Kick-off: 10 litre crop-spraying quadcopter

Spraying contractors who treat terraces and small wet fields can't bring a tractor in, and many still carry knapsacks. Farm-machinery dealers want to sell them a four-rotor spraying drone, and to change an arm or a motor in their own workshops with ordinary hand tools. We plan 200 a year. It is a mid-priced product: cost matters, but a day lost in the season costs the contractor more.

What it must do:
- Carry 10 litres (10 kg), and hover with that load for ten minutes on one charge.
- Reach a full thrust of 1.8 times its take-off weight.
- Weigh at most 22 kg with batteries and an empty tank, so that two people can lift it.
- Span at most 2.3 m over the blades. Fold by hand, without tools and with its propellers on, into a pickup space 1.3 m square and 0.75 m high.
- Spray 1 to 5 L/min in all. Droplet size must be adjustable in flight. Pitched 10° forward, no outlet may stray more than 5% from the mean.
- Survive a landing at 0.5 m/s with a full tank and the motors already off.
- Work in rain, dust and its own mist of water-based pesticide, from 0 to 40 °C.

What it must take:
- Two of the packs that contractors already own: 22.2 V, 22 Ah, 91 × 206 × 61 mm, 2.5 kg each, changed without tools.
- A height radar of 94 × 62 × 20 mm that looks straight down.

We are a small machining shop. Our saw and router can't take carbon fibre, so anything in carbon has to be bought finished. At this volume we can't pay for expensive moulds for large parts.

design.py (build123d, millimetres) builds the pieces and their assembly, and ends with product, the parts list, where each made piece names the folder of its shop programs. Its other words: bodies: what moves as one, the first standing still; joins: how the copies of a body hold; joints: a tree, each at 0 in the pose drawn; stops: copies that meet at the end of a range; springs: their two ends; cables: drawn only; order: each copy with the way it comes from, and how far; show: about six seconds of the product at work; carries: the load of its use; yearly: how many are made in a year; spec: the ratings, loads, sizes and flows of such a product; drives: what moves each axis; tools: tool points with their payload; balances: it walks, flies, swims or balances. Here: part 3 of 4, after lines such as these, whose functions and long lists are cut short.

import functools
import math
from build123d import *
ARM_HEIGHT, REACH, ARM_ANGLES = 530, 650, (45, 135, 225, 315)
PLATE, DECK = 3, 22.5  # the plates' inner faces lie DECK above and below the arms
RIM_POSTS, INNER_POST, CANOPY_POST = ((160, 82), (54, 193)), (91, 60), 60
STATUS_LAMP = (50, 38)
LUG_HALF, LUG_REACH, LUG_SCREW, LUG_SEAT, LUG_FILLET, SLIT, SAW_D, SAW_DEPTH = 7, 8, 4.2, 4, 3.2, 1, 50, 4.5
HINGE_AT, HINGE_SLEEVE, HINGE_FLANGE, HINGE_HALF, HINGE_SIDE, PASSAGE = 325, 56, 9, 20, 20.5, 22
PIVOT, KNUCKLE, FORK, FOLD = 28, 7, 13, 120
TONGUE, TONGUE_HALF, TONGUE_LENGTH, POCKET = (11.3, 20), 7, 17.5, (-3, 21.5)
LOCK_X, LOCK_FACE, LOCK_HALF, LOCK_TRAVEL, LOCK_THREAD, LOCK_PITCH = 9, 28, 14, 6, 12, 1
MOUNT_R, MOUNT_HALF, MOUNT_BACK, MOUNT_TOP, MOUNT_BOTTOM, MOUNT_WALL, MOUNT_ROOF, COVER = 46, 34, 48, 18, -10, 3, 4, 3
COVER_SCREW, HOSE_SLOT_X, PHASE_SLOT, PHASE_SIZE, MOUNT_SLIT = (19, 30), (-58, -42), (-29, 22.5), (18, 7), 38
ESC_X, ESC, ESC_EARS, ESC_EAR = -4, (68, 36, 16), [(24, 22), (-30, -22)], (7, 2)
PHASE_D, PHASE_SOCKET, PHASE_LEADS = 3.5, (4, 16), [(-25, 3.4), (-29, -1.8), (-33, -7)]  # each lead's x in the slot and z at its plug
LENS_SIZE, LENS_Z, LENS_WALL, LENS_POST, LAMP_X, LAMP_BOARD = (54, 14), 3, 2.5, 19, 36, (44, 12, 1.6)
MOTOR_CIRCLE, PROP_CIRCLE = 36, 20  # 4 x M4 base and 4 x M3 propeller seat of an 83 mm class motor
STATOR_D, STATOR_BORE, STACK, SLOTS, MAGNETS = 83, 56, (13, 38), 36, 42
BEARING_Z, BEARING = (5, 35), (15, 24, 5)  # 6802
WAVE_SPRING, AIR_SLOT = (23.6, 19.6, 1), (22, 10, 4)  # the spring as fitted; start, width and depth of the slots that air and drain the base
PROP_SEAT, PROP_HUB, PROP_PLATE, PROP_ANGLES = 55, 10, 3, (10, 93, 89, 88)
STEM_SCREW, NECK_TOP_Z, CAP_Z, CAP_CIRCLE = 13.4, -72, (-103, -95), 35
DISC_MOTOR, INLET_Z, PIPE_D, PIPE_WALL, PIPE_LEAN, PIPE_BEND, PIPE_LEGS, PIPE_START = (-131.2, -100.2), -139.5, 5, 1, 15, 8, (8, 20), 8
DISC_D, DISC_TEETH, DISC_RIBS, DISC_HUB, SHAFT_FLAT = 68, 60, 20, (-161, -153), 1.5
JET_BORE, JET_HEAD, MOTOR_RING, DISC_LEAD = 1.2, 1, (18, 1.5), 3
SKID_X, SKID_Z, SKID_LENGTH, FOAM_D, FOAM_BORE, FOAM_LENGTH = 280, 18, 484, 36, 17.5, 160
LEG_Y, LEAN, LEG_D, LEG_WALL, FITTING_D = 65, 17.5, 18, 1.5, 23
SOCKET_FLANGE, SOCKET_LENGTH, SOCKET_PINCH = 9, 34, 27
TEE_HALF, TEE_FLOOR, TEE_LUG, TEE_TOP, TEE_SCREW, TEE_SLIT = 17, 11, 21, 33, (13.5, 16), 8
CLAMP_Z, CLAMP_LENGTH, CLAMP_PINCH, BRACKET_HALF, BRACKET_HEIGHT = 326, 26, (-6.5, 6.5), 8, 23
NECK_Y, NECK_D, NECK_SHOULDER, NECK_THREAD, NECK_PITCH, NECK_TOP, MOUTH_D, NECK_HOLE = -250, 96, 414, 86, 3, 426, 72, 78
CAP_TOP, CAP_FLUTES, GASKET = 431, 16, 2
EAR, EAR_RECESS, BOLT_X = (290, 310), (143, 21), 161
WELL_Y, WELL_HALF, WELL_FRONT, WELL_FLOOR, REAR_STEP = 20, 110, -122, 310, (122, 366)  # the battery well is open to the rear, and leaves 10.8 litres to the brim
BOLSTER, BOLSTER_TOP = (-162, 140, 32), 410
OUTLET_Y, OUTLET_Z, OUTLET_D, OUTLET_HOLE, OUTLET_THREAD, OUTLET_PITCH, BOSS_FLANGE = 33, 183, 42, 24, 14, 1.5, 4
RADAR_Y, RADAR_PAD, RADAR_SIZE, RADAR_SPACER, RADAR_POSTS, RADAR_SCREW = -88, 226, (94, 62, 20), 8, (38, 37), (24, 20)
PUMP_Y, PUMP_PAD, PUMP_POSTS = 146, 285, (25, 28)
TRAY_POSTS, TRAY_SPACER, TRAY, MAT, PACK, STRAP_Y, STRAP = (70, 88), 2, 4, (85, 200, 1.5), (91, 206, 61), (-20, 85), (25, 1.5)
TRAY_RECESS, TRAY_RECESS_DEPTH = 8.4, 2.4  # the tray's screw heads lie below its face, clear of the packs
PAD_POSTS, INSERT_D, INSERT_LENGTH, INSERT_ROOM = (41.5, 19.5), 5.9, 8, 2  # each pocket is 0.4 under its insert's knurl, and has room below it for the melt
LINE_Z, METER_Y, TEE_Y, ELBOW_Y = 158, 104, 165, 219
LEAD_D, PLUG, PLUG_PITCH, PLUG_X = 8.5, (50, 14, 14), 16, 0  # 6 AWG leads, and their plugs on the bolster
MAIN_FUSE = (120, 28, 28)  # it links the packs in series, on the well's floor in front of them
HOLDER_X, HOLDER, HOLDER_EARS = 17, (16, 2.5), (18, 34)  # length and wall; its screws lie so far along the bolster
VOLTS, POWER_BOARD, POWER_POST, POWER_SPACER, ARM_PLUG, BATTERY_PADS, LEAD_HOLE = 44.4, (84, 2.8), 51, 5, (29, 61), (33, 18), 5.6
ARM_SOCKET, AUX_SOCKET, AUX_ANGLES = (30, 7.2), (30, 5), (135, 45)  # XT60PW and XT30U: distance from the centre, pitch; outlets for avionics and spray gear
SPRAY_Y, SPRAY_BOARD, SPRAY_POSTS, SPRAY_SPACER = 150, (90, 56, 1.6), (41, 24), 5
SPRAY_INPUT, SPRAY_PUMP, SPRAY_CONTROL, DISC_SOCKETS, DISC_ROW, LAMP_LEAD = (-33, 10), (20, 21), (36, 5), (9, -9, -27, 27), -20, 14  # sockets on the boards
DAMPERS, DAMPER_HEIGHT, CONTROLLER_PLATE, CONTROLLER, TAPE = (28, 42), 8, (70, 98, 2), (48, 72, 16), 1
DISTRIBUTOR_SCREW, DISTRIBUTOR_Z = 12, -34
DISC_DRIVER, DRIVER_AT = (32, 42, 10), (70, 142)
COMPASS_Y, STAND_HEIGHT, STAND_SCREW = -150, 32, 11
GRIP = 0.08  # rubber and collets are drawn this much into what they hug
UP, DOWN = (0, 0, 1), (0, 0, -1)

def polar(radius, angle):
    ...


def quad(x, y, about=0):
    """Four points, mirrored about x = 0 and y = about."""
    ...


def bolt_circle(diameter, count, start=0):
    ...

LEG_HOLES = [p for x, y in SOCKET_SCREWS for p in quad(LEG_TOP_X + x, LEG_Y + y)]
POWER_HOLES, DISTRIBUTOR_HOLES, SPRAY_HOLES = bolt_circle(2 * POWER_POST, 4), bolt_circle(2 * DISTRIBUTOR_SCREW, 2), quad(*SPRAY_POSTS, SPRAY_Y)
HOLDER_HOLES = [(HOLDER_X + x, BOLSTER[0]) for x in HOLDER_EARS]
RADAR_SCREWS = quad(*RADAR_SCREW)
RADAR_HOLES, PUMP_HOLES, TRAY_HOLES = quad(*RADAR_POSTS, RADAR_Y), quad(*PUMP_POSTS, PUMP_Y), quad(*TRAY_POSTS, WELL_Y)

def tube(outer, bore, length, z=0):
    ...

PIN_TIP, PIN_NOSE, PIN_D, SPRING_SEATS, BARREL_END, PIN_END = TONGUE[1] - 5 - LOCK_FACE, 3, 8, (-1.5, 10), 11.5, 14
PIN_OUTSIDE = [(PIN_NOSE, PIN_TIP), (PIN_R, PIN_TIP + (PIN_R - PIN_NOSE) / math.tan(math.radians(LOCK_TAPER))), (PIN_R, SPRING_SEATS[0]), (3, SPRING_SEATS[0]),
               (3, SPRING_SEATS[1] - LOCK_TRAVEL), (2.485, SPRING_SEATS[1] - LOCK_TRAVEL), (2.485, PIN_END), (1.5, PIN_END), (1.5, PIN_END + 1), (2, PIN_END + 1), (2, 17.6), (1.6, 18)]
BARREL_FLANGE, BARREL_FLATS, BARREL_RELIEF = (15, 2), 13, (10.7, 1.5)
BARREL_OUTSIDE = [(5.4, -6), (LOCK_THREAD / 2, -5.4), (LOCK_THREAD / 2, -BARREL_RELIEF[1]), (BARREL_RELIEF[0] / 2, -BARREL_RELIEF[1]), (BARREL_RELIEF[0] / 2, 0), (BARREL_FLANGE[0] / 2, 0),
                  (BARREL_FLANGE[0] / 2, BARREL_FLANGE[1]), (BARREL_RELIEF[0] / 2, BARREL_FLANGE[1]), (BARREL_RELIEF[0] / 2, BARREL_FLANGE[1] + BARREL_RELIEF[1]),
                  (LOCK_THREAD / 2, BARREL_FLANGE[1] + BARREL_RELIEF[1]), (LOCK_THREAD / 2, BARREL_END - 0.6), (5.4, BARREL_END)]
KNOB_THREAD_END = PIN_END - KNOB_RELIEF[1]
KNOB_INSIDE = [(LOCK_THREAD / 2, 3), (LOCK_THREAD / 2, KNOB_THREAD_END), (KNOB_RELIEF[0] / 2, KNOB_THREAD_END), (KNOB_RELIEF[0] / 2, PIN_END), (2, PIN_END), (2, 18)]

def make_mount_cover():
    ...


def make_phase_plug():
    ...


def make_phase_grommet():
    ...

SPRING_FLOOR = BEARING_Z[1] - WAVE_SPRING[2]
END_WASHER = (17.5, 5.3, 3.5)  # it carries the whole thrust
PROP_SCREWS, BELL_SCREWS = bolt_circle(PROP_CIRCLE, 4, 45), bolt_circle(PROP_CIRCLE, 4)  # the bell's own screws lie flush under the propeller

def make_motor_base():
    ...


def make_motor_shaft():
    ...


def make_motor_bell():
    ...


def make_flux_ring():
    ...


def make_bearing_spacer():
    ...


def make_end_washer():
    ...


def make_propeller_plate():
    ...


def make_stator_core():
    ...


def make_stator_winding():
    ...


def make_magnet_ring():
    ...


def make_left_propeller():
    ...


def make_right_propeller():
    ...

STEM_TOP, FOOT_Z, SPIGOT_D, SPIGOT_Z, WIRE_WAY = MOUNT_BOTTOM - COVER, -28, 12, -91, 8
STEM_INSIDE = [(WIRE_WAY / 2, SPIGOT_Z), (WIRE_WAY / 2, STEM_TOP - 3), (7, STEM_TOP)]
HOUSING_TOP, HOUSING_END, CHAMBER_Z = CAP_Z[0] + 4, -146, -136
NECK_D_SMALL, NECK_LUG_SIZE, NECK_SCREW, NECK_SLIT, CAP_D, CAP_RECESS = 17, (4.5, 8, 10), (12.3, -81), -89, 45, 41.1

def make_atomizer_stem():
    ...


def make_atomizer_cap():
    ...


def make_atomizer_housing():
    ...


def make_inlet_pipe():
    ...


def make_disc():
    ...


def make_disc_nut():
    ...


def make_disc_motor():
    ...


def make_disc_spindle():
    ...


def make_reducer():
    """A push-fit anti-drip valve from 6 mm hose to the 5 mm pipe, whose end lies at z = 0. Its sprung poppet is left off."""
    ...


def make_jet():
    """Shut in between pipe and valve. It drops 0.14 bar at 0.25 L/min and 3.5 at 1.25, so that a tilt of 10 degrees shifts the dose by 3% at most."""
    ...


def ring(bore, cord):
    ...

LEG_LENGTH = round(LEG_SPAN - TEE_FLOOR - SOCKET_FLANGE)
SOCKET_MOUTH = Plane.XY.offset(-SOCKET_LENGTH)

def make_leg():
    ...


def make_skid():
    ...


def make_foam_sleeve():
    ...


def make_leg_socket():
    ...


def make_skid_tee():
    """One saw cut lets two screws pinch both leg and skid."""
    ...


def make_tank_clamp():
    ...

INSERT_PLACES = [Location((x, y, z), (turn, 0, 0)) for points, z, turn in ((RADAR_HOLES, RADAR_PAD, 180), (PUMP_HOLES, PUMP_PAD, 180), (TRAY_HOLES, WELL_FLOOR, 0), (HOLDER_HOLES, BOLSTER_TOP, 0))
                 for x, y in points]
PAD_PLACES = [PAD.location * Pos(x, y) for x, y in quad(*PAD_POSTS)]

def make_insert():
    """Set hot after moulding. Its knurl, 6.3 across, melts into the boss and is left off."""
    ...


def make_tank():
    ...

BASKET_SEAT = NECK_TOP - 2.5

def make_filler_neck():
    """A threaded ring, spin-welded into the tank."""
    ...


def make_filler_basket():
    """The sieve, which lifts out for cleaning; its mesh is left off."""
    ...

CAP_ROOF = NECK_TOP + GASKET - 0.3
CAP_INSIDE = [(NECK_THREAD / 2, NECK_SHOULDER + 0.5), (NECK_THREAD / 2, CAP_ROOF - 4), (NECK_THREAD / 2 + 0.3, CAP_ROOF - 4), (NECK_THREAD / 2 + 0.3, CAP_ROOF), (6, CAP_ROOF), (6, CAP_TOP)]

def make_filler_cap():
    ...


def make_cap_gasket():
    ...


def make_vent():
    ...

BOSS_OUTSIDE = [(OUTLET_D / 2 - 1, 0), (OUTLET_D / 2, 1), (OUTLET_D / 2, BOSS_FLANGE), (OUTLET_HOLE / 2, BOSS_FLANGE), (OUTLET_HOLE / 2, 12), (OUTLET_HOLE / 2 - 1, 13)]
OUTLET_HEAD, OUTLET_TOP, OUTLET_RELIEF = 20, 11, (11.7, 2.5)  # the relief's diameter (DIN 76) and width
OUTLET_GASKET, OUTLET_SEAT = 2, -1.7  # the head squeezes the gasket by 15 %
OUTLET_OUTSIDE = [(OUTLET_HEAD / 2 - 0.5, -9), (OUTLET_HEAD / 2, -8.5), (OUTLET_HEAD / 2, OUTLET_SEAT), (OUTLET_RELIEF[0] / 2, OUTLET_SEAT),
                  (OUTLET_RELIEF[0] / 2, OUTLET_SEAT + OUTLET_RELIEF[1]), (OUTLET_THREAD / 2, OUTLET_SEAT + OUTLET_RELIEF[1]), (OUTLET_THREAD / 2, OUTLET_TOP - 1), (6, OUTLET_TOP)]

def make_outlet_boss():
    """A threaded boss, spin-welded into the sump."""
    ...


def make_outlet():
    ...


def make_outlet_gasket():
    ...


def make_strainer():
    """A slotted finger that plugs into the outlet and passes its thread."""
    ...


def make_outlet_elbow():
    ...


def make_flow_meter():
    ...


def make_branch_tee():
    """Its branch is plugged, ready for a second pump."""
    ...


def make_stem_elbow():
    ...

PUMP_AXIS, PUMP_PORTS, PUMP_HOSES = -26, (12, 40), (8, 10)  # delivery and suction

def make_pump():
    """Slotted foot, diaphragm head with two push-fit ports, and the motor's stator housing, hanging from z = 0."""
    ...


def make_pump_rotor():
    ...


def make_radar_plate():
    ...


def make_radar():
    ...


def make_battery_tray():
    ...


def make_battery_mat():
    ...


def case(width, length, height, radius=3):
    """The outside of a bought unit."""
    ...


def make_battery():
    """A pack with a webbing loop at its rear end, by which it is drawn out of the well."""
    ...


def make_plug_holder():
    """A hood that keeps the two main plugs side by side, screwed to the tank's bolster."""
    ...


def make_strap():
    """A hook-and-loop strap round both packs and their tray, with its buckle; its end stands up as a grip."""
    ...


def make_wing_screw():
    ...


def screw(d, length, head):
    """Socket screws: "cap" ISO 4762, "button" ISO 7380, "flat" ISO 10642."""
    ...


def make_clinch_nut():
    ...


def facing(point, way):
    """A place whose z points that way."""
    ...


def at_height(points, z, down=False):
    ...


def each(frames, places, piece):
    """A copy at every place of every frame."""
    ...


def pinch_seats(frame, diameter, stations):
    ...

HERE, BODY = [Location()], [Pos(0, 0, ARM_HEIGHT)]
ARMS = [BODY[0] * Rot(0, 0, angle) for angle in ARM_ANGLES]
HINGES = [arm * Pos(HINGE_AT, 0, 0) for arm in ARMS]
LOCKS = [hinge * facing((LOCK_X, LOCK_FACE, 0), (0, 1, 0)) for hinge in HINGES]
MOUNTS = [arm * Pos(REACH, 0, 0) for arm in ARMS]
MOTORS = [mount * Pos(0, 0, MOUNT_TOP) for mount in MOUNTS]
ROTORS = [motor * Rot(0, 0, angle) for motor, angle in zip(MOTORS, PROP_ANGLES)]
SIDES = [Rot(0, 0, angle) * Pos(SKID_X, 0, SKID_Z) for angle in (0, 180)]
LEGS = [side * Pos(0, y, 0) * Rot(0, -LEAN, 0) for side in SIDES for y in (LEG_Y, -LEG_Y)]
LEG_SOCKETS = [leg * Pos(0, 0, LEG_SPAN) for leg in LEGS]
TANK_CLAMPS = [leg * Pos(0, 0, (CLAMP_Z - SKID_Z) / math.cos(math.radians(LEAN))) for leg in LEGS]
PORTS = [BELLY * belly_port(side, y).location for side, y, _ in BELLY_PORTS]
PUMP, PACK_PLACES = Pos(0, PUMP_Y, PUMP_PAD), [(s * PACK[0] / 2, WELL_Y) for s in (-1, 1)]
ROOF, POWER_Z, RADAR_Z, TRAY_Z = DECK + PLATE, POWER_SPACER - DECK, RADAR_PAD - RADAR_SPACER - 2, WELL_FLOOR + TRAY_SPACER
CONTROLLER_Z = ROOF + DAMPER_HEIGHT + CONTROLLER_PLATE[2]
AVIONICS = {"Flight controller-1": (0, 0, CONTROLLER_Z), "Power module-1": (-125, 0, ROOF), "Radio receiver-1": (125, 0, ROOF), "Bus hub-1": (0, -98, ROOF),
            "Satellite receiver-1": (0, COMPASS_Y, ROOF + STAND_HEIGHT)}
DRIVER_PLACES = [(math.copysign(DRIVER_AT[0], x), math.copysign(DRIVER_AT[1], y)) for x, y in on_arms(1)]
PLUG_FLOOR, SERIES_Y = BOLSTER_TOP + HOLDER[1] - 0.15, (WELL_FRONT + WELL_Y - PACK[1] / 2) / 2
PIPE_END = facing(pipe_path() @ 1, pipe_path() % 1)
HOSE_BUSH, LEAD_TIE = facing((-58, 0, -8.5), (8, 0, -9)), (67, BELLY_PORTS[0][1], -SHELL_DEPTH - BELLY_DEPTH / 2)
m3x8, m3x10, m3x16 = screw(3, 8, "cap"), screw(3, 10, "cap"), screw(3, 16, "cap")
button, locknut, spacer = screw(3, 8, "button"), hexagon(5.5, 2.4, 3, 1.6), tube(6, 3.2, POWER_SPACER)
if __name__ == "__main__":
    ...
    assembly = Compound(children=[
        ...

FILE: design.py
        *each(MOUNTS, at_height(ESC_EARS, MOUNT_TOP - MOUNT_ROOF - ESC_EAR[1], True), screw(3, 6, "button")),  # Ear screw
        *each(MOUNTS, [facing((PHASE_SOCKET[0], PHASE_SLOT[1], z), (-1, 0, 0)) for _, z in PHASE_LEADS], make_phase_plug()),  # Phase plug
        *each(MOUNTS, [Pos(0, 0, MOUNT_TOP - MOUNT_ROOF)], make_phase_grommet()),  # Phase grommet
        *each(MOUNTS, [Pos(0, 0, STEM_TOP)], make_mount_cover()),  # Mount cover
        *each(MOUNTS, at_height(bolt_circle(2 * STEM_SCREW, 2, 90), MOUNT_BOTTOM), make_clinch_nut()),  # Clinch nut
        *each(MOUNTS, at_height(quad(*COVER_SCREW), STEM_TOP, True), button),  # Cover screw

        *each(MOTORS, HERE, make_motor_base()),  # Motor base
        *each(MOTORS, at_height(bolt_circle(MOTOR_CIRCLE, 4, 45), -MOUNT_ROOF, True), screw(4, 10, "flat")),  # Motor screw
        *each(MOTORS, HERE, make_stator_core()),  # Stator core
        *each(MOTORS, HERE, make_stator_winding()),  # Stator winding
        *each(MOTORS, [Pos(0, 0, z) for z in BEARING_Z], tube(BEARING[1], 18.3, BEARING[2])),  # Bearing outer ring
        *each(MOTORS, [Pos(0, 0, z) for z in BEARING_Z], tube(17.9, BEARING[0], BEARING[2])),  # Bearing inner ring
        *each(MOTORS, [Pos(0, 0, BEARING_Z[0] + BEARING[2])], make_bearing_spacer()),  # Bearing spacer

        *each(MOTORS, [Pos(0, 0, SPRING_FLOOR)], tube(*WAVE_SPRING)),  # Wave spring
        *each(ROTORS, HERE, make_motor_shaft()),  # Motor shaft
        *each(MOTORS, [Pos(0, 0, BEARING_Z[0] - END_WASHER[2])], make_end_washer()),  # End washer
        *each(MOTORS, at_height([(0, 0)], BEARING_Z[0] - END_WASHER[2], True), screw(5, 12, "flat")),  # End screw
        *each(ROTORS, HERE, make_motor_bell()),  # Motor bell
        *each(ROTORS, at_height(BELL_SCREWS, PROP_SEAT), screw(3, 10, "flat")),  # Bell screw
        *each(ROTORS, HERE, make_flux_ring()),  # Flux ring
        *each(ROTORS, HERE, make_magnet_ring()),  # Magnet ring
        *each(ROTORS[0::2], [Pos(0, 0, PROP_SEAT)], make_left_propeller()),  # Left propeller
        *each(ROTORS[1::2], [Pos(0, 0, PROP_SEAT)], make_right_propeller()),  # Right propeller
        *each(ROTORS, [Pos(0, 0, PROP_SEAT + PROP_HUB)], make_propeller_plate()),  # Propeller plate
        *each(ROTORS, at_height(PROP_SCREWS, PROP_SEAT + PROP_HUB + PROP_PLATE), screw(3, 25, "button")),  # Propeller screw

        *each(MOUNTS, HERE, make_atomizer_stem()),  # Atomizer stem
        *each(MOUNTS, at_height(bolt_circle(2 * STEM_SCREW, 2, 90), FOOT_Z, True), screw(3, 20, "cap")),  # Stem screw
        *each(MOUNTS, [Pos(0, 0, STEM_INSIDE[1][1] - 8)], tube(WIRE_WAY + GRIP, DISC_LEAD, 8)),  # Stem bush
        *each(MOUNTS, HERE, make_atomizer_cap()),  # Atomizer cap
        *each(MOUNTS, [facing((-NECK_SCREW[0], LUG_SEAT, NECK_SCREW[1]), (0, 1, 0))], m3x8),  # Neck screw
        *each(MOUNTS, at_height(bolt_circle(CAP_CIRCLE, 3), CAP_Z[1]), screw(2.5, 8, "flat")),  # Housing screw
        *each(MOUNTS, HERE, make_atomizer_housing()),  # Atomizer housing
        *each(MOUNTS, [Pos(0, 0, DISC_MOTOR[0] - 3)], tube(9, 4, 3)),  # Shaft seal
        *each(MOUNTS, HERE, make_disc_motor()),  # Disc motor
        *each(MOUNTS, [Pos(0, 0, (DISC_MOTOR[1] + HOUSING_TOP) / 2)], ring(*MOTOR_RING)),  # Motor ring
        *each(MOUNTS, HERE, make_disc_spindle()),  # Disc spindle
        *each(MOUNTS, HERE, make_disc()),  # Disc
        *each(MOUNTS, HERE, make_disc_nut()),  # Disc nut
        *each(MOUNTS, HERE, make_inlet_pipe()),  # Inlet pipe
        *each(MOUNTS, [PIPE_END], make_jet()),  # Jet
        *each(MOUNTS, [PIPE_END], make_reducer()),  # Reducer

        *each(LEG_SOCKETS, HERE, make_leg_socket()),  # Leg socket
        *each(BODY, at_height(LEG_HOLES, -DECK), m3x8),  # Socket screw
        *each(LEG_SOCKETS, pinch_seats(SOCKET_MOUTH, FITTING_D, [SOCKET_LENGTH - SOCKET_PINCH]), m3x10),  # Socket pinch screw
        *each(LEG_SOCKETS, [Pos(0, 0, -SOCKET_FLANGE - LEG_LENGTH)], make_leg()),  # Leg
        *each(TANK_CLAMPS, HERE, make_tank_clamp()),  # Tank clamp
        *each(TANK_CLAMPS, pinch_seats(Plane.XY, FITTING_D, CLAMP_PINCH), m3x10),  # Tank clamp screw
        *each(LEGS, HERE, make_skid_tee()),  # Skid tee
        *each(LEGS, [facing((LUG_SEAT, s * TEE_SCREW[0], TEE_SCREW[1]), (1, 0, 0)) for s in (1, -1)], m3x8),  # Tee screw
        *each(SIDES, [Rot(90, 0, 0)], make_skid()),  # Skid
        *each(SIDES, [facing((0, s * SKID_LENGTH / 2, 0), (0, -s, 0)) for s in (1, -1)], make_foam_sleeve()),  # Foam sleeve

        Pos(0, 0, 0) * make_tank(),  # Tank-1
        *each(HERE, INSERT_PLACES + PAD_PLACES, make_insert()),  # Insert
        *each(HERE, at_height(quad(BOLT_X, LEG_Y), EAR[0]), tube(8, 6.4, EAR[1] - EAR[0])),  # Tank sleeve
        *each(HERE, at_height(quad(BOLT_X, LEG_Y), EAR[0], True), tube(12, 6.4, 1.6)),  # Tank washer
        *each(HERE, at_height(quad(BOLT_X, LEG_Y), EAR[0] - 1.6, True), make_wing_screw()),  # Wing screw
        Pos(0, NECK_Y, 0) * make_filler_neck(),  # Filler neck-1
        Pos(0, NECK_Y, BASKET_SEAT) * make_filler_basket(),  # Filler basket-1
        Pos(0, NECK_Y, 0) * make_filler_cap(),  # Filler cap-1
        Pos(0, NECK_Y, CAP_ROOF - GASKET) * make_cap_gasket(),  # Cap gasket-1
        Pos(0, NECK_Y, CAP_TOP) * make_vent(),  # Vent-1
        Pos(0, OUTLET_Y, OUTLET_Z) * make_outlet(),  # Outlet-1
        Pos(0, OUTLET_Y, OUTLET_Z + OUTLET_SEAT) * make_outlet_gasket(),  # Outlet gasket-1
        Pos(0, OUTLET_Y, OUTLET_Z) * make_outlet_boss(),  # Outlet boss-1
        Pos(0, OUTLET_Y, OUTLET_Z + OUTLET_TOP) * make_strainer(),  # Strainer-1
        Pos(0, OUTLET_Y, LINE_Z) * make_outlet_elbow(),  # Outlet elbow-1
        Pos(0, METER_Y, LINE_Z) * make_flow_meter(),  # Flow meter-1
        Pos(0, TEE_Y, LINE_Z) * make_branch_tee(),  # Branch tee-1
        Pos(0, ELBOW_Y, LINE_Z) * make_stem_elbow(),  # Stem elbow-1
        PUMP * make_pump(),  # Pump-1
        PUMP * facing((-30, 0, PUMP_AXIS), (-1, 0, 0)) * make_pump_rotor(),  # Pump rotor-1
        *each(HERE, at_height(PUMP_HOLES, PUMP_PAD - 3, True), screw(4, 10, "button")),  # Pump screw
        Pos(0, RADAR_Y, RADAR_Z) * make_radar_plate(),  # Radar plate-1
        Pos(0, RADAR_Y, RADAR_Z) * make_radar(),  # Radar-1
        *each([Pos(0, RADAR_Y, 0)], at_height(RADAR_SCREWS, RADAR_Z + 2), screw(3, 6, "button")),  # Radar screw
        *each(HERE, at_height(RADAR_HOLES, RADAR_PAD, True), tube(7, 4.2, RADAR_SPACER)),  # Radar spacer
        *each(HERE, at_height(RADAR_HOLES, RADAR_Z, True), screw(4, 16, "button")),  # Radar plate screw
        *each(HERE, at_height(TRAY_HOLES, WELL_FLOOR), tube(10, 4.2, TRAY_SPACER)),  # Tray spacer
        Pos(0, WELL_Y, TRAY_Z) * make_battery_tray(),  # Battery tray-1
        *each(HERE, at_height(TRAY_HOLES, TRAY_Z + TRAY - TRAY_RECESS_DEPTH), screw(4, 10, "button")),  # Tray screw
        *each(HERE, at_height(PACK_PLACES, TRAY_Z + TRAY), make_battery_mat()),  # Battery mat
        *each(HERE, at_height(PACK_PLACES, TRAY_Z + TRAY + MAT[2]), make_battery()),  # Battery
        *each(HERE, at_height([(0, y) for y in STRAP_Y], TRAY_Z), make_strap()),  # Strap
        Pos(HOLDER_X, BOLSTER[0], BOLSTER_TOP) * make_plug_holder(),  # Plug holder-1
        *each(HERE, at_height(HOLDER_HOLES, BOLSTER_TOP + HOLDER[1] - 0.5), screw(4, 8, "button")),  # Holder screw
        Pos(PLUG_X, BOLSTER[0] - PLUG_PITCH / 2, PLUG_FLOOR) * case(*PLUG, 2),  # Plus plug-1
        Pos(PLUG_X, BOLSTER[0] + PLUG_PITCH / 2, PLUG_FLOOR) * case(*PLUG, 2),  # Minus plug-1
        Pos(0, SERIES_Y, WELL_FLOOR) * case(*MAIN_FUSE, 2),  # Main fuse-1
    ])


# The product

def made(name, material, finish, **more):
    return {name: {"folder": name.lower().replace(" ", "_"), "material": material, "finish": finish, **more}}


def unit(name, what, material, finish, grams, **more):
    return {name: {"bought": what, "material": material, "finish": finish, "grams": grams, **more}}


def thread(male, d, pitch, z0, z1, x=0, y=0):
    return {"male": male, "d": d, "pitch": pitch, "from": [x, y, z0], "to": [x, y, z1]}


def copies(piece, count, first=1):
    return [f"{piece}-{first + i}" for i in range(count)]


def of(k, *pieces):
    """The copies on arm or leg k; (piece, n) where it has n of them."""
    return [name for p in pieces for name in (copies(p[0], p[1], k * p[1] + 1) if isinstance(p, tuple) else [f"{p}-{k + 1}"])]


def point(frame, p=(0, 0, 0)):
    return [round(v, 3) for v in (frame * Pos(*p)).position]


def way(frame, v):
    return [round(c, 6) for c in (frame * Pos(*v)).position - frame.position]


def put(names, side=(0, 0, 1), travel=40):
    return {"put": [names] if isinstance(names, str) else names, "from": list(side), "travel": travel}


def aside(name, steps, side, travel):
    return [{"group": name, "steps": steps}, put("@" + name, side, travel)]


def cable(d, finish, *runs):
    """A cable through runs of (body, frame, points); it heads from the point before to the point after."""
    places = [(body, Vector(point(frame, p))) for body, frame, points in runs for p in points]
    heading = lambda i: sum(((places[j + 1][1] - places[j][1]).normalized() for j in (i - 1, i) if 0 <= j < len(places) - 1), Vector()).normalized()
    return {"d": d, "finish": finish, "through": [[body, list(p), list(heading(i))] for i, (body, p) in enumerate(places)]}


def coil(y, z, steps=20):
    """Three loose turns in the outer tube. They give about 95 mm of slack, of which the fold takes 59."""
    start, end, near, phase = HINGE_AT + 45, REACH - 80, math.hypot(y, z), math.degrees(math.atan2(z, y))
    return [(start + (end - start) * i / steps, *polar(near + (12 - near) * min(1, i / 2, (steps - i) / 2), phase + 1080 * i / steps)) for i in range(steps + 1)]


def twisted(points, turns, side):
    """One battery lead of the pair that is twisted along these points; both ends lie level."""
    path, count = Spline(*points), 4 * len(points)
    across = lambda u: (path % u).cross(Vector(UP)).normalized().rotate(Axis((0, 0, 0), path % u), 360 * turns * u)
    return [tuple(path @ (i / count) + across(i / count) * side * (LEAD_D + 0.1) / 2) for i in range(count + 1)]


def fixed(d, finish, *points, frame=BODY[0]):
    return cable(d, finish, ("frame", frame, points))


ALU, STAINLESS, BLACK, WEAVE = "aluminium 6061-T6", "stainless steel 303", "#202126 anodised", "#1c1d20 plastic"
ARM_STOCK = ALU
LEG_STOCK = "filament-wound GRP"
PLATE_STOCK = "G10 laminate"
PROPELLERS = ["Left propeller-1", "Right propeller-1", "Left propeller-2", "Right propeller-2"]
SPIN = (1, -1, 1, -1)

STANDARD = {
    "ISO4762 M3x8": ["Spacer screw", "Neck screw", "Socket screw", "Tee screw"],
    "ISO4762 M3x10": ["Clamp top screw", "Inner hinge screw", "Outer hinge screw", "Mount screw", "Socket pinch screw", "Tank clamp screw"],
    "ISO4762 M3x16": ["Board screw"], "ISO4762 M3x20": ["Stem screw"], "ISO4762 M3x35": ["Clamp pinch screw"], "ISO4026 M4x8": ["Root key"],
    "ISO7380 M3x6": ["Radar screw", "Ear screw"], "ISO7380 M3x8": ["Canopy screw", "Distributor screw", "Cover screw", "Stand screw"], "ISO7380 M3x12": ["Shell screw", "Belly screw"],
    "ISO7380 M3x25": ["Propeller screw"], "ISO7380 M4x6": ["Inner key screw", "Outer key screw", "Mount key screw"], "ISO7380 M4x8": ["Holder screw"],
    "ISO7380 M4x10": ["Pump screw", "Tray screw"], "ISO7380 M4x16": ["Radar plate screw"],
    "ISO10642 M2.5x8": ["Housing screw"], "ISO10642 M3x10": ["Clamp foot screw", "Bell screw"], "ISO10642 M4x10": ["Motor screw"],
    "ISO10642 M5x12": ["End screw"], "ISO10511 M3": ["Board nut"], "ISO7040 M5": ["Pivot nut"], "ISO7089 M6": ["Tank washer", "Pivot washer"]}
DISC_UNIT = "sealed brushless motor 24 x 31, 44.4 V 20 W, 9000 rpm, ball bearings"
PUMP_UNIT = "diaphragm pump 5 L/min at 4 bar with push-fit ports 8 and 10 mm, brushless motor 44.4 V 60 W and driver"

pieces = {
    **made("Lower plate", PLATE_STOCK, WEAVE), **made("Upper plate", PLATE_STOCK, WEAVE), **made("Controller plate", PLATE_STOCK, WEAVE),
    **made("Radar plate", PLATE_STOCK, WEAVE), **made("Battery tray", PLATE_STOCK, WEAVE),
    **made("Inner tube", ARM_STOCK, BLACK), **made("Outer tube", ARM_STOCK, BLACK), **made("Leg", LEG_STOCK, WEAVE), **made("Skid", LEG_STOCK, WEAVE),
    **made("Canopy", "ASA", "#24262e plastic"), **made("Lower shell", "ASA", "#24262e plastic"), **made("Belly cover", "ASA", "#24262e plastic"),
    **made("Arm collar", "rubber EPDM", "black rubber"), **made("Foam sleeve", "foam", "#38383a foam"), **made("Foam pad", "foam", "#38383a foam"),
    **made("Battery mat", "foam", "#38383a foam"),
    **made("Root clamp", ALU, BLACK), **made("Inner hinge", ALU, BLACK), **made("Outer hinge", ALU, BLACK, threads=[
        {"male": False, "d": LOCK_THREAD, "pitch": LOCK_PITCH, "from": [LOCK_X, POCKET[1], 0], "to": [LOCK_X, LOCK_FACE, 0]}]),
    **made("Pivot bush", "phosphor bronze", "bronze"),
    **made("Lock pin", "stainless steel 420", "stainless steel", threads=[thread(True, 4, 0.7, PIN_END + 1, PIN_OUTSIDE[-1][1])]),
    **made("Lock barrel", STAINLESS, "stainless steel", threads=[
        thread(True, LOCK_THREAD, LOCK_PITCH, BARREL_OUTSIDE[0][1], -BARREL_RELIEF[1]), thread(True, LOCK_THREAD, LOCK_PITCH, BARREL_FLANGE[1] + BARREL_RELIEF[1], BARREL_END)]),
    **made("Lock knob", ALU, BLACK, threads=[thread(False, LOCK_THREAD, LOCK_PITCH, KNOB_INSIDE[0][1], KNOB_THREAD_END), thread(False, 4, 0.7, PIN_END, KNOB_INSIDE[-1][1])]),
    **made("Lock spring", "stainless steel 304", "stainless steel"),
    **made("Motor mount", ALU, BLACK), **made("Mount cover", "aluminium 5052-H32", BLACK), **made("Lens", "PC", "#8c8e94 plastic"),
    **made("Motor base", ALU, BLACK), **made("Motor bell", ALU, BLACK), **made("Motor shaft", STAINLESS, "stainless steel"),
    **made("Flux ring", "mild steel S235", "#14151c paint"), **made("Bearing spacer", ALU, "aluminium"), **made("End washer", STAINLESS, "stainless steel"),
    **made("Propeller plate", ALU, BLACK),
    **made("Atomizer stem", ALU, BLACK), **made("Atomizer cap", ALU, BLACK), **made("Atomizer housing", ALU, BLACK),
    **made("Disc", "acetal (POM)", "#d4d4d8 plastic"), **made("Disc nut", "acetal (POM)", "#d4d4d8 plastic"), **made("Inlet pipe", "copper", "copper"),
    **made("Jet", STAINLESS, "stainless steel"), **made("Plug holder", "PA12", "#2c2d30 plastic"),
    **made("Leg socket", ALU, BLACK), **made("Skid tee", ALU, BLACK), **made("Tank clamp", ALU, BLACK),
    **made("Tank", "HDPE", "#ecebe6 plastic"), **made("Filler neck", "HDPE", "#ecebe6 plastic", threads=[thread(True, NECK_THREAD, NECK_PITCH, NECK_SHOULDER, NECK_TOP)]),
    **made("Filler cap", "PP", "#22242c plastic", threads=[thread(False, NECK_THREAD, NECK_PITCH, CAP_INSIDE[0][1], CAP_INSIDE[1][1])]),
    **made("Cap gasket", "rubber FKM", "black rubber"), **made("Outlet gasket", "rubber FKM", "black rubber"),
    **made("Outlet boss", "HDPE", "#ecebe6 plastic", threads=[thread(False, OUTLET_THREAD, OUTLET_PITCH, 0, BOSS_OUTSIDE[-1][1])]),
    **made("Outlet", "brass C360", "brass", threads=[thread(True, OUTLET_THREAD, OUTLET_PITCH, OUTLET_OUTSIDE[5][1], OUTLET_TOP)]),
    **made("Power board", "FR4", "green"), **made("Spray board", "FR4", "green"), **made("Lamp board", "FR4", "green"),
    **{name: {"bought": size, "finish": "stainless steel" if name in ("Tank washer", "Pivot washer", "Pivot nut") else "blackened steel"} for size, names in STANDARD.items() for name in names},
    "Canopy washer": {"bought": "NYLON M3", "finish": "black plastic"}, "Motor ring": {"bought": "ORING 18x1.5", "material": "rubber FKM"}, "Clinch nut": {"bought": "CLINCH M3"}, "Status lamp": {"bought": "LED 5"},
    "Bearing outer ring": {"bought": "BEARING 6802"}, "Bearing inner ring": {"bought": "BEARING 6802"},
    **unit("Insert", "knurled heat-set insert M4 x 8, 6.3 over the knurl", "brass", "brass", 1, threads=[thread(False, 4, 0.7, 0, -INSERT_LENGTH)]),
    **unit("Pivot bolt", "ISO 7379 shoulder screw 6 x 40, M5, 12.9", "alloy steel 42CrMo4", "blackened steel", 13, threads=[thread(True, 5, 0.8, -2 * HINGE_HALF, -2 * HINGE_HALF - 9.5)]),
    **unit("Pivot spring", "DIN 6796 conical spring washer 5, 1.55 high when free", "spring steel", "blackened steel", 0.7),
    **unit("Wave spring", "wave spring washer for a 24 mm bearing, 1.8 high when free, 30 N as fitted", "stainless spring steel 301", "stainless steel", 0.3),
    **unit("Side seal", "T-section sealing profile 8 x 3, cut to length", "rubber EPDM", "black rubber", 3),
    **unit("End seal", "T-section sealing profile 8 x 3, cut to length", "rubber EPDM", "black rubber", 3.5),
    **unit("Stem bush", "rubber cable sleeve 3 x 8 x 8", "rubber", "black rubber", 0.4),
    **unit("Phase grommet", "oval rubber grommet 18 x 7 for three 3.5 mm leads", "rubber", "black rubber", 0.4),
    **unit("Phase plug", "insulated 4 mm bullet plug, 70 A", "brass", "black plastic", 1.5),
    **unit("Compass stand", "pedestal 50 x 32 for a satellite receiver", "PA6", "black plastic", 14, threads=[thread(False, 3, 0.5, 0, 7, x, y) for x, y in bolt_circle(2 * STAND_SCREW, 2)]),
    **unit("Disc driver", "potted brushless speed controller 12S 5 A with pulse input and current limit", "aluminium", "#16301e plastic", 16),
    **unit("Wing screw", "DIN 316 wing screw M6x35 with a nylon locking patch", "stainless steel 304", "stainless steel", 16, threads=[thread(True, 6, 1, 0, -35)]),
    **unit("Plate spacer", "hexagon spacer M3 x 45, female", "aluminium", "#b02020 paint", 2.4, threads=[thread(False, 3, 0.5, 0, 2 * DECK)]),
    **unit("Canopy post", "hexagon spacer M3 x 60, male and female", "aluminium", "#b02020 paint", 4,
           threads=[thread(True, 3, 0.5, 0, -8), thread(False, 3, 0.5, CANOPY_POST, CANOPY_POST - 10)]),
    **unit("Board spacer", "nylon spacer 3.2 x 6 x 5", "PA6", "black plastic", 0.1),
    **unit("Radar spacer", "aluminium spacer 4.2 x 7 x 8", "aluminium", BLACK, 0.4),
    **unit("Tray spacer", "aluminium spacer 4.2 x 10 x 2", "aluminium", BLACK, 0.4),
    **unit("Tie ring", "split ring 10 x 1", "stainless steel 304", "blackened steel", 0.2),
    **unit("Grommet", "rubber grommet for a 20 mm hole", "rubber", "black rubber", 1),
    **unit("Hose bush", "rubber cable sleeve 6 x 8 x 12", "rubber", "black rubber", 0.3),
    **unit("Riser grommet", "oval rubber grommet 44 x 18 for a 3 mm plate", "rubber", "black rubber", 1.5),
    **unit("Lead grommet", "oval rubber grommet 32 x 14 for a 3 mm plate", "rubber", "black rubber", 1),
    **unit("Lead tie", "cable tie 4.8 x 100", "PA6", "black plastic", 0.5),
    **unit("Tank sleeve", "aluminium spacer 6.4 x 8 x 20", "aluminium", "aluminium", 1),
    **unit("Filler basket", "filler basket 75 x 42, 50 mesh", "PP", "#3060b0 plastic", 14),
    **unit("Main fuse", "sealed link with a slow 300 A fuse that breaks 10 kA at 60 V DC, and a 10 mm plug pair at each end, 250 A", "PA6", "black plastic", 180),
    **unit("Damper", "hollow silicone vibration damper 14 x 8 for 5 mm holes, 30 Shore A, 0.4 N/mm", "silicone", "black rubber", 0.6),
    **unit("Thermal pad", "adhesive thermal pad 30 x 40 x 1", "silicone", "#8090a8 rubber", 3),
    **unit("Shaft seal", "rotary lip seal 4 x 9 x 3, FKM", "rubber FKM", "black rubber", 0.3),
    **unit("Stator core", "wound stator 8325, 36 slots, 130 rpm/V, 44.4 V 70 A", "electrical steel", "#56605a paint", 313),
    **unit("Stator winding", "wound stator 8325, 36 slots, 130 rpm/V, 44.4 V 70 A", "copper", "copper", 140),
    **unit("Magnet ring", "set of 42 rotor magnets N42SH 27 x 5 x 2 in their cage", "neodymium", "nickel", 84),
    **unit("Left propeller", "carbon propeller 720 x 240, anticlockwise", "carbon fibre", "#2a2b2e plastic", 110),
    **unit("Right propeller", "carbon propeller 720 x 240, clockwise", "carbon fibre", "#2a2b2e plastic", 110),
    **unit("Speed controller", "potted brushless speed controller 12S 80 A with mounting ears and 4 mm phase sockets", "aluminium", "#16301e plastic", 85),
    **unit("Disc motor", DISC_UNIT, "steel", "zinc steel", 48),
    **unit("Disc spindle", DISC_UNIT, "stainless steel 304", "stainless steel", 6,
           threads=[thread(True, 3, 0.5, DISC_HUB[0], DISC_HUB[0] - 6)]),
    **unit("Reducer", "push-fit anti-drip valve 6 to 5 mm, opens at 0.2 bar", "acetal (POM)", "black plastic", 4),
    **unit("Vent", "snap-in breather valve for a 12 mm hole, 10 L/min of air", "PP", "black plastic", 1),
    **unit("Strainer", "plug-in suction strainer 11 x 25 for an 8 mm bore", "PP", "#3060b0 plastic", 1),
    **unit("Outlet elbow", "push-fit swivel elbow M10 x 1 to 10 mm", "acetal (POM)", "black plastic", 18,
           threads=[thread(True, 10, 1, OUTLET_Z - 9 - LINE_Z, OUTLET_Z - 4.5 - LINE_Z)]),
    **unit("Flow meter", "turbine flow sensor 0.2 to 6 L/min, 5 V, 10 mm stems", "acetal (POM)", "black plastic", 32),
    **unit("Branch tee", "push-fit tee 10 mm with blanking plug", "acetal (POM)", "black plastic", 20),
    **unit("Stem elbow", "push-fit stem elbow 10 mm", "acetal (POM)", "black plastic", 12),
    **unit("Distributor", "push-fit manifold 8 mm to 4 x 6 mm", "acetal (POM)", "black plastic", 34,
           threads=[thread(False, 3, 0.5, 0, -6, x, y) for x, y in DISTRIBUTOR_HOLES]),
    **unit("Pump", PUMP_UNIT, "PA6", "black plastic", 270),
    **unit("Pump rotor", PUMP_UNIT, "steel", "blackened steel", 70),
    **unit("Pump socket", "sealed snap-in panel socket with its plug, 3 poles, 60 V 10 A", "PA6", "#8c1c24 plastic", 12),
    **unit("Sensor socket", "sealed snap-in panel socket with its plug, 4 poles, 30 V 2 A", "PA6", "black plastic", 10),
    **unit("Radar", "24 GHz height radar, CAN, 12 V 2 W", "PC", "#2c2d30 plastic", 95, threads=[thread(False, 3, 0.5, 0, -6, x, y) for x, y in RADAR_SCREWS]),
    **unit("Battery", "lithium polymer battery 6S 22.2 V 22 Ah with protection board, thermistor and pull loop", "PVC", "#30343c plastic", 2500),
    **unit("Strap", "hook-and-loop strap 25 x 600 with buckle", "fabric", "black fabric", 18),
    **unit("Plus plug", "sealed anti-spark plug pair with 10 mm contacts, red, 250 A", "PA6", "#8c1c24 plastic", 34),
    **unit("Minus plug", "sealed plug pair with 10 mm contacts, black, 250 A", "PA6", "black plastic", 34),
    **unit("Arm plug", "XT60PW socket with its plug, 60 A", "PA6", "#e8b820 plastic", 9),
    **unit("Flight controller", "agricultural flight controller with gyroscopes and barometer, 5 V 5 W", "aluminium", "#4a4e58 paint", 87),
    **unit("Power module", "power module 12S to 5 V and 12 V, 3 A", "ABS", "black plastic", 41),
    **unit("Radio receiver", "2.4 GHz radio receiver, 5 V 1 W", "ABS", "black plastic", 20),
    **unit("Bus hub", "CAN hub, 12 V", "ABS", "black plastic", 45),
    **unit("Satellite receiver", "satellite receiver with compass, 5 V 1 W", "ABS", "black plastic", 45)}

TAPED = {**dict.fromkeys([*AVIONICS, *copies("Disc driver", 4)], "Upper plate-1"), "Flight controller-1": "Controller plate-1", "Satellite receiver-1": "Compass stand-1"}
SEALS, LOCK_OPEN = copies("Side seal", 2) + copies("End seal", 2), 360 * LOCK_TRAVEL // LOCK_PITCH
bodies, joints, drives, stops, springs = {"frame": ["Lower plate-1"]}, [], [], [], []
joins = [
    *[[name, "Tank-1", "press"] for name in copies("Insert", len(INSERT_PLACES + PAD_PLACES))],  # pressed in hot
    *[[name, "Belly cover-1", "snap"] for name in [*copies("Grommet", 2), "Pump socket-1", *copies("Sensor socket", 2)]], ["Status lamp-1", "Belly cover-1", "glue"],
    *[[f"Foam pad-{i + 1}", other, "glue"] for i, name in enumerate(TAPED) for other in (name, TAPED[name])],
    *[[name, "Lower shell-1", "glue"] for name in SEALS],
    ["Riser grommet-1", "Lower plate-1", "snap"], ["Riser grommet-2", "Upper plate-1", "snap"], ["Lead grommet-1", "Lower plate-1", "snap"],
    *[[name, plate, "snap"] for name in copies("Damper", 4) for plate in ("Upper plate-1", "Controller plate-1")],
    ["Filler basket-1", "Filler neck-1", "rests"], ["Filler neck-1", "Tank-1", "weld"], ["Outlet boss-1", "Tank-1", "weld"],  # spin-welded
    ["Vent-1", "Filler cap-1", "snap"], ["Cap gasket-1", "Filler cap-1", "press"], ["Strainer-1", "Outlet-1", "press"],
    ["Flow meter-1", "Outlet elbow-1", "press"], ["Branch tee-1", "Flow meter-1", "press"], ["Stem elbow-1", "Branch tee-1", "press"],  # toothed collets and O-rings
    *[[strap, other, "tie"] for strap in copies("Strap", 2) for other in ("Battery-1", "Battery-2", "Battery tray-1")],  # buckled, not knotted
    *[[name, "Battery tray-1", "glue"] for name in copies("Battery mat", 2)], ["Main fuse-1", "Tank-1", "rests"],
    *[[f"{name} plug-1", "Plug holder-1", "glue"] for name in ("Plus", "Minus")]]  # the aircraft's half of each pair

for k in range(4):
    n, skid = k + 1, f"Skid-{k // 2 + 1}"
    bodies[f"arm {n}"] = of(
        k, "Outer hinge", ("Outer hinge screw", 2), ("Pivot bush", 2), "Lock barrel", "Lock spring", "Outer tube", "Motor mount", ("Mount screw", 2), "Hose bush", "Lens", "Lamp board",
        "Thermal pad", "Speed controller", "Mount cover", ("Clinch nut", 2), ("Cover screw", 4), "Motor base", ("Motor screw", 4), "Stator core", "Stator winding",
        ("Bearing outer ring", 2), "Atomizer stem", ("Stem screw", 2), "Atomizer cap", "Neck screw", ("Housing screw", 3), "Atomizer housing", "Shaft seal", "Disc motor",
        "Inlet pipe", "Jet", "Reducer", "Outer key screw", "Mount key screw", ("Ear screw", 2), ("Phase plug", 3), "Phase grommet", "Wave spring", "Stem bush", "Motor ring")
    bodies[f"lock {n}"] = of(k, "Lock pin", "Lock knob")
    bodies[f"rotor {n}"] = of(k, "Motor shaft", ("Bearing inner ring", 2), "Bearing spacer", "End washer", "End screw", "Motor bell", "Flux ring", "Magnet ring",
                              ("Bell screw", 4), "Propeller plate", ("Propeller screw", 4)) + [PROPELLERS[k]]
    bodies[f"disc {n}"] = of(k, "Disc spindle", "Disc", "Disc nut")
    joins += [[a, f"{b}-{n}", how] for these, b, how in [
        ([("Root clamp", 2), "Inner hinge"], "Inner tube", "clamp"), (["Outer hinge", "Motor mount"], "Outer tube", "clamp"), (["Atomizer cap"], "Atomizer stem", "clamp"),
        (["Leg socket", "Tank clamp", "Skid tee"], "Leg", "clamp"), (["Arm collar"], "Inner tube", "press"), (["Tie ring"], "Inner hinge", "linked"),
        ([("Pivot bush", 2)], "Outer hinge", "press"), (["Lens", "Hose bush", "Phase grommet"], "Motor mount", "glue"), (["Lamp board"], "Lens", "glue"),
        (["Thermal pad"], "Speed controller", "glue"), ([("Phase plug", 3)], "Speed controller", "press"), ([("Clinch nut", 2)], "Mount cover", "press"),
        (["Stator core"], "Motor base", "glue"), (["Flux ring"], "Motor bell", "glue"), (["Magnet ring"], "Flux ring", "glue"), (["Stem bush"], "Atomizer stem", "press"),
        (["Inlet pipe"], "Atomizer housing", "glue"), (["Shaft seal"], "Atomizer housing", "press"), (["Reducer"], "Inlet pipe", "press")]  # the reducer's collet bites
        for a in of(k, *these)]
    joins += [[a, f"{b}-{n}", "glue"] for these, b in [  # threadlocker
        (["End screw", ("Bell screw", 4), ("Propeller screw", 4)], "Motor shaft"), ([("Motor screw", 4)], "Motor base"), (["Lock knob"], "Lock pin"),
        (["Inner key screw", ("Inner hinge screw", 2)], "Inner hinge"), (["Lock barrel", "Outer key screw", ("Outer hinge screw", 2)], "Outer hinge"),
        (["Mount key screw", ("Mount screw", 2), ("Ear screw", 2)], "Motor mount"), (["Socket pinch screw"], "Leg socket")] for a in of(k, *these)]
    joins += [[f"Root key-{n}", f"Root clamp-{2 * n}", "glue"]]  # threadlocker
    joins += [[f"Skid tee-{n}", skid, "clamp"], [f"Foam sleeve-{n}", skid, "press"], [f"Arm plug-{n}", "Power board-1", "solder"],
              [f"Bearing outer ring-{2 * k + 1}", f"Motor base-{n}", "press"]]
    joints += [  # The pivot nut, at 2.5 N m on its spring, squeezes the fork onto the bushes' flanges: 2 N m of friction keeps a folded arm where it is put, up to some 23 degrees of tilt.
        {"name": f"fold {n}", "type": "hinge", "on": "frame", "moves": f"arm {n}", "at": point(HINGES[k], (0, -PIVOT, 0)), "axis": DOWN, "range": [0, FOLD],
         "after": {f"lock {n}": LOCK_OPEN, f"rotor {n}": 20 - PROP_ANGLES[k], f"rotor {(k - 1) % 4 + 1}": -PROP_ANGLES[k - 1]}, "holds_by": of(k, "Lock pin", "Inner hinge")},
        {"name": f"lock {n}", "type": "screw", "on": f"arm {n}", "moves": f"lock {n}", "at": point(LOCKS[k]), "axis": way(LOCKS[k], UP), "pitch": LOCK_PITCH, "range": [0, LOCK_OPEN]},
        {"name": f"rotor {n}", "type": "hinge", "on": f"arm {n}", "moves": f"rotor {n}", "at": point(MOTORS[k], (0, 0, STACK[0])), "axis": UP},
        {"name": f"disc {n}", "type": "hinge", "on": f"arm {n}", "moves": f"disc {n}", "at": point(MOUNTS[k], (0, 0, DISC_MOTOR[0])), "axis": UP}]
    stops += [{"joint": f"fold {n}", "at": end, "between": of(k, "Outer hinge", "Inner hinge")} for end in (0, FOLD)]
    stops += [{"joint": f"lock {n}", "at": end, "between": of(k, "Lock pin", piece)} for end, piece in ((0, "Inner hinge"), (LOCK_OPEN, "Lock barrel"))]
    springs += [{"copy": f"Lock spring-{n}", "from": [f"lock {n}", point(LOCKS[k], (0, 0, SPRING_SEATS[0]))], "to": [f"arm {n}", point(LOCKS[k], (0, 0, SPRING_SEATS[1]))]}]
    drives += [{"joint": f"rotor {n}", "by": of(k, "Stator core", "Magnet ring"), "rated": 3.0, "peak": 5.1, "speed": 5770 * 6, "brake": False},  # 0.073 N m/A at 41 and 70 A; unloaded speed
               {"joint": f"disc {n}", "by": of(k, "Disc motor", "Disc spindle"), "rated": 0.02, "peak": 0.04, "speed": 9000 * 6, "brake": False}]  # 0.047 N m/A

bodies |= {"pump rotor": ["Pump rotor-1"], "cap": ["Filler cap-1", "Cap gasket-1", "Vent-1"]}
joints += [{"name": "pump", "type": "hinge", "on": "frame", "moves": "pump rotor", "at": point(PUMP, (-40, 0, PUMP_AXIS)), "axis": [1, 0, 0]},
           {"name": "cap", "type": "screw", "on": "frame", "moves": "cap", "at": [0, NECK_Y, NECK_TOP], "axis": UP, "pitch": NECK_PITCH, "range": [0, 1440], "comes_out": True}]
drives += [{"joint": "pump", "by": ["Pump-1", "Pump rotor-1"], "rated": 0.15, "peak": 0.3, "speed": 3000 * 6, "brake": False}]

# Rails:
#   44.4 V, two packs in series, 95 A in hover with a full tank and 240 A for seconds: a twisted 6 AWG pair, 250 A plugs (the only isolator), power board.
#   A slow 300 A fuse links the packs and blows only on a short; each pack has its own protection board.
#   44.4 V, 60 A at full thrust, to each speed controller: XT60 and a 12 AWG pair through the arm; three 14 AWG phases on plugs to its stator; 5 V to its lamp board.
#   44.4 V, 1 A, on a 5 A fuse and a socket of its own: the power module, and nothing else.
#   44.4 V, 6.4 A peak, on a 10 A fuse and a second socket: the spray board. It fuses the pump (3 A peak) at 5 A and each disc driver (0.85 A peak) at 2 A.
#   Three phases from each disc driver through its arm to the disc motor: 9,000 rpm up to 3.5 L/min in all, and 6,700 at 5.
#   5 V, 3 A, from the power module to the flight controller, and from there to radio receiver, satellite receiver, flow meter and status lamp.
#   12 V, 3 A, from the power module on a lead of its own to the bus hub, which passes it on to the radar with the flight controller's CAN bus.
#   The flight controller sends a pulse signal to each speed controller and, by the spray board, one to the pump and one to the four disc drivers.
#   There is no brake, encoder or stop button: the radio disarms the motors.
# The tank comes off once the pump's, radar's and flow meter's plugs, the pump's delivery hose and the plug holder are undone.
RED, DARK, HOSE = "#a01820 rubber", "black rubber", "#f2f2f0 plastic"
PLUG_Z, CONTROLLER_PORT, SPRAY_PORT = POWER_Z + POWER_BOARD[1] + 4.3, CONTROLLER_Z + 9, ROOF + SPRAY_SPACER + SPRAY_BOARD[2] + 7
PORT_Y, PORT_Z, DRIVER_Z = *LEAD_TIE[1:], ROOF + TAPE + DISC_DRIVER[2] / 2
on_spray_board = lambda socket, above=0: (socket[0], SPRAY_Y + socket[1], SPRAY_PORT + above)
cables = []
for k, arm in enumerate(ARMS):
    (x, y), outer = DRIVER_PLACES[k], f"arm {k + 1}"
    sx, sy = math.copysign(1, x), math.copysign(1, y)
    through = lambda y, z: [("frame", arm, [(x, y, z) for x in (130, HINGE_AT - 45)]), (outer, arm, coil(y, z))]
    esc_back = ESC_X - ESC[0] / 2
    for finish, s in ((RED, 1), (DARK, -1)):
        cables.append(cable(4.5, finish, ("frame", arm, [(ARM_PLUG[1], s * 3.6, PLUG_Z), (70, s * 3.6, PLUG_Z), (108, s * 2.6, 4.5)]), *through(s * 2.6, 5),
                            (outer, MOUNTS[k], [(esc_back, s * 2.6, 5)])))
    cables.append(cable(3, "#e0e0e0 rubber", ("frame", arm, [(34, 0, CONTROLLER_PORT), (58, -1, CONTROLLER_PORT - 1), (82, -3.5, 27), (94, -6, 11), (110, -7, 2)]),
                        *through(-6.3, 0.5), (outer, MOUNTS[k], [(esc_back, -6.3, 0.5)])))
    feed = [(sx * 22, 134, 60), (sx * 44, 140, 58), (sx * 62, 142, 48), (x, y, ROOF + TAPE + DISC_DRIVER[2])] if sy > 0 else [
        (sx * 42, 100, 50), (sx * 44, 60, 32), (sx * 43, -20, 30), (sx * 41, -100, 31), (sx * 43, -128, DRIVER_Z), (x - sx * DISC_DRIVER[0] / 2, y, DRIVER_Z)]
    cables.append(fixed(3, DARK, on_spray_board((DISC_SOCKETS[k], DISC_ROW)), on_spray_board((DISC_SOCKETS[k] + 2 * sx, DISC_ROW + sy), 10), *feed))
    cables.append(cable(DISC_LEAD, DARK, ("frame", BODY[0], [(x, y - sy * DISC_DRIVER[1] / 2, DRIVER_Z), (sx * 66, sy * 105, 37), (sx * 53, sy * 78, 41)]),
                        ("frame", arm, [(80, 4, 28), (93, 6, 11), (110, 8, -1)]), *through(5.8, -3.6),
                        (outer, MOUNTS[k], [(-46, 5.6, -4.2), (-30, 4, -5.5), (-12, 1, -6), (-2, 0, -11), (0, 0, -24), (0, 0, DISC_MOTOR[1] + 0.8)])))
    cables.append(cable(6, HOSE, ("frame", arm, [(24, 0, DISTRIBUTOR_Z), (48, 0, DISTRIBUTOR_Z), (78, 0, -24), (106, 0, -7.5)]), *through(0, -4.8),
                        (outer, MOUNTS[k] * HOSE_BUSH, [(0, 0, -4), (0, 0, 2), (0, 0, 10), (0, 0, 15)]), (outer, MOUNTS[k], [(-42, 0, -34), (-39, 0, -70)]),
                        (outer, MOUNTS[k] * PIPE_END, [(0, 0, 28), (0, 0, 13)])))
    for x, z in PHASE_LEADS:
        bend = MOUNT_TOP - MOUNT_ROOF - z
        run = [(PHASE_SOCKET[0] - 14, z), *[(x + bend + u, z + bend + v) for u, v in (polar(bend, a) for a in (255, 225, 195))], (x, MOUNT_TOP - 3), (x, MOUNT_TOP + 1)]
        cables.append(cable(PHASE_D, DARK, (outer, MOUNTS[k], [*[(u, PHASE_SLOT[1], v) for u, v in run], (0.98 * x, PHASE_SLOT[1] - 1, MOUNT_TOP + STACK[0] - 3.5)])))
    cables.append(cable(2, RED, (outer, MOUNTS[k], [(ESC_X + ESC[0] / 2, LAMP_LEAD, LENS_Z), (LAMP_X - LAMP_BOARD[2], LAMP_LEAD, LENS_Z)])))

PACK_FRONT, PACK_LEAD_Z, PLUG_AXIS = WELL_Y - PACK[1] / 2, 362, PLUG_FLOOR + PLUG[2] / 2
for finish, s in ((RED, 1), (DARK, -1)):
    at_plug = lambda x: (PLUG_X + x, BOLSTER[0] - s * PLUG_PITCH / 2, PLUG_AXIS)
    from_packs = [(0, PACK_FRONT, PACK_LEAD_Z), (-2, -102, 373), (-12, -108, 398), (-32, -113, 417), (-55, -126, 421), (-61, -147, PLUG_AXIS), (-44, BOLSTER[0], PLUG_AXIS)]
    to_belly = [(58, BOLSTER[0], PLUG_AXIS), (92, -151, 426), (113, -112, 449), (117, -70, 471), (106, -42, 480), (86, PORT_Y, ARM_HEIGHT + PORT_Z - 2.5)]
    y, pad = PORT_Y - s * (LEAD_D + 0.1) / 2, s * BATTERY_PADS[1] / 2
    cables += [fixed(LEAD_D, finish, *twisted(from_packs, 1, s), at_plug(-PLUG[0] / 2), frame=HERE[0]),
               cable(LEAD_D, finish, ("frame", HERE[0], [at_plug(PLUG[0] / 2), *twisted(to_belly, 1.5, s)]),
                     ("frame", BODY[0], [(LEAD_TIE[0] + 6, y, PORT_Z), (LEAD_TIE[0] - 5, y, PORT_Z), (pad + 27, y, PORT_Z - 3), (pad + 7, y + s * 2, PORT_Z + 4),
                                         (pad, -BATTERY_PADS[0], -24), (pad, -BATTERY_PADS[0], POWER_Z)])),
               fixed(LEAD_D, finish, *[(s * x, y, z) for x, y, z in ((20, PACK_FRONT, PACK_LEAD_Z), (36, -100, PACK_LEAD_Z + 1), (68, -105, PACK_LEAD_Z + 5), (97, -106, 351), (87, SERIES_Y, 328),
                                                                     (MAIN_FUSE[0] / 2, SERIES_Y, WELL_FLOOR + MAIN_FUSE[2] / 2))], frame=HERE[0])]
cables += [
    fixed(4, RED, (-AUX_SOCKET[0], 0, POWER_Z + 12), (-AUX_SOCKET[0], 4, 6), (-22, 36, 13), (-11, 70, 12), (-10, 92, 24), (-20, 100, 38), (-60, 88, 46), (-115, 50, 33), (-125, 27, 33)),
    fixed(4, RED, (0, AUX_SOCKET[0], POWER_Z + 12), (0, AUX_SOCKET[0] + 4, 6), (0, 70, 12), (0, 92, 24), (0, 104, 52), (-12, 140, 66), (-30, 158, 54), on_spray_board(SPRAY_INPUT, 4)),
    fixed(3, RED, (-108, 0, 33), (-70, 0, 35), (-45, 0, CONTROLLER_PORT), (-24, 0, CONTROLLER_PORT)),
    fixed(3, RED, (-108, -12, 33), (-88, -13, 33), (-62, -24, 35), (-43, -43, 35), (-25, -64, 34), (-21, -77, 33)),
    fixed(3, DARK, (107, 0, 33), (70, 0, 35), (45, 0, CONTROLLER_PORT), (24, 0, CONTROLLER_PORT)),
    fixed(3, DARK, (0, -77, 34), (0, -66, 36), (0, -50, CONTROLLER_PORT), (0, -36, CONTROLLER_PORT)),
    fixed(3, DARK, (0, COMPASS_Y + 28, ROOF + STAND_HEIGHT + 5), (0, -110, 61), (-6, -92, 51), (-12, -70, CONTROLLER_PORT + 1), (-12, -36, CONTROLLER_PORT)),
    fixed(3, "#e0e0e0 rubber", (16, 36, CONTROLLER_PORT), (16, 60, CONTROLLER_PORT + 2), (22, 120, 58), (32, 146, 52), on_spray_board(SPRAY_CONTROL)),
    fixed(2, DARK, (8, 36, CONTROLLER_PORT), (9, 70, CONTROLLER_PORT - 2), (14, 92, 24), (14, 92, -24), (30, 70, -40), (48, 42, -42), (*STATUS_LAMP, -52.5)),
    fixed(5, DARK, on_spray_board(SPRAY_PUMP, 4), (20, 168, 58), (10, 130, 66), (6, 100, 50), (6, 94, 24), (4, 92, -24), (-14, 70, -46), (-42, 10, -46), (-56, -9, -37),
          [v - o for v, o in zip(point(PORTS[2], (0, 0, -10)), (0, 0, ARM_HEIGHT))]),
    cable(5, DARK, ("frame", PORTS[2], [(0, 0, 24), (0, 0, 34)]), ("frame", HERE[0], [(-140, 8, 440), (-165, 14, 400), (-182, 18, 340), (-187, 22, 295), (-160, 34, 256),
          (-120, 70, 230), (-88, 108, 228), (-70, 120, 232), (-58, 122, 250), (-52, 124, 270), (-33, 128, PUMP_PAD - 3)])),
    cable(3, "#c87830 rubber", ("frame", HERE[0], [(0, METER_Y + 4, LINE_Z + 15), (-6, 104, 184), (-40, 90, 196), (-91, 68, 209), (-134, 52, 231), (-163, 42, 256), (-190, 34, 295),
          (-186, 30, 340), (-169, 28, 400), (-146, 32, 428), (-122, 52, 446), (-116, 73, 461)]), ("frame", PORTS[3], [(0, 0, 33), (0, 0, 24)])),
    cable(3, "#c87830 rubber", ("frame", PORTS[3], [(0, 0, -10), (0, 0, -16)]), ("frame", BODY[0], [(-32, 88, -37), (-16, 92, -22), (-16, 90, 24), (-12, 66, 43), (-10, 36, CONTROLLER_PORT)])),
    cable(3, DARK, ("frame", HERE[0], [(RADAR_SIZE[0] / 2, RADAR_Y, 209), (70, -84, 213), (120, -55, 230), (178, -15, 272), (188, -10, 305), (164, -4, 400), (134, 10, 448)]),
          ("frame", PORTS[4], [(0, 0, 34), (0, 0, 24)])),
    cable(3, DARK, ("frame", PORTS[4], [(0, 0, -10), (0, 0, -16)]),
          ("frame", BODY[0], [(46, 22, -41), (32, 40, -44), (24, 72, -40), (10, 88, -22), (10, 88, -8), (10, 88, 22), (9, 85, 31), (8, 76, 34), (8, 60, 31), (10, 45, 28),
                              (10, 30, 28), (10, -30, 28), (10, -45, 28), (10, -64, 32), (10, -77, 33)])),
    cable(10, HOSE, ("frame", HERE[0], [(0, ELBOW_Y, LINE_Z + 11), (0, ELBOW_Y, 190), (20, 224, 228)]), ("frame", PUMP, [(PUMP_PORTS[1], 58, PUMP_AXIS - 8), (PUMP_PORTS[1], 38, PUMP_AXIS - 6), (PUMP_PORTS[1], 24, PUMP_AXIS - 6)])),
    cable(8, HOSE, ("frame", PUMP, [(PUMP_PORTS[0], 24, PUMP_AXIS - 6), (PUMP_PORTS[0], 38, PUMP_AXIS - 6), (PUMP_PORTS[0] - 2, 50, PUMP_AXIS - 6)]),
          ("frame", HERE[0], [(-20, 215, 246), (-70, 185, 238), (-112, 112, 232), (-156, 56, 246), (-196, 26, 292), (-194, 22, 340), (-176, 21, 402), (-142, 20, 452), (-104, 20, 478),
                              (-88, 20, 482), (-75, 20, 485), (-62.5, 23.5, 487), (-53.5, 32.5, 489), (-50, 45, 490), (-46.5, 57.5, 491), (-37.5, 66.5, 492), (-25, 70, 493), (-12.5, 66.5, 493),
                              (-3.5, 57.5, 493), (0, 45, ARM_HEIGHT + DISTRIBUTOR_Z - 2), (0, 33, ARM_HEIGHT + DISTRIBUTOR_Z), (0, 24, ARM_HEIGHT + DISTRIBUTOR_Z)]))]

# Leads and hoses are drawn through each arm before its mount goes on, and plugged in before the upper deck and the belly close the body; the steps leave them out
order = [
    put("Lower plate-1"), put(["Riser grommet-1", "Lead grommet-1"]), put(copies("Root clamp", 8), UP, 50), put(copies("Clamp foot screw", 16), DOWN, 20), put("Distributor-1", DOWN), put(copies("Distributor screw", 2)),
    put(copies("Board spacer", 4)), *aside("power board", [put("Power board-1"), put(copies("Arm plug", 4))], UP, 60), put(copies("Board screw", 4)), put(copies("Board nut", 4), DOWN),
    put("Lower shell-1", DOWN, 80), put(copies("Plate spacer", 12), UP, 60), put(copies("Shell screw", 8), DOWN, 20), put(copies("Leg socket", 4), DOWN),
    put(copies("Socket screw", 16), UP, 60), put(copies("Arm collar", 4), UP, 60), *[put(of(k, "Inner tube"), way(ARMS[k], (1, 0, 0)), 90) for k in range(4)],
    put(copies("Root key", 4), UP, 20)]
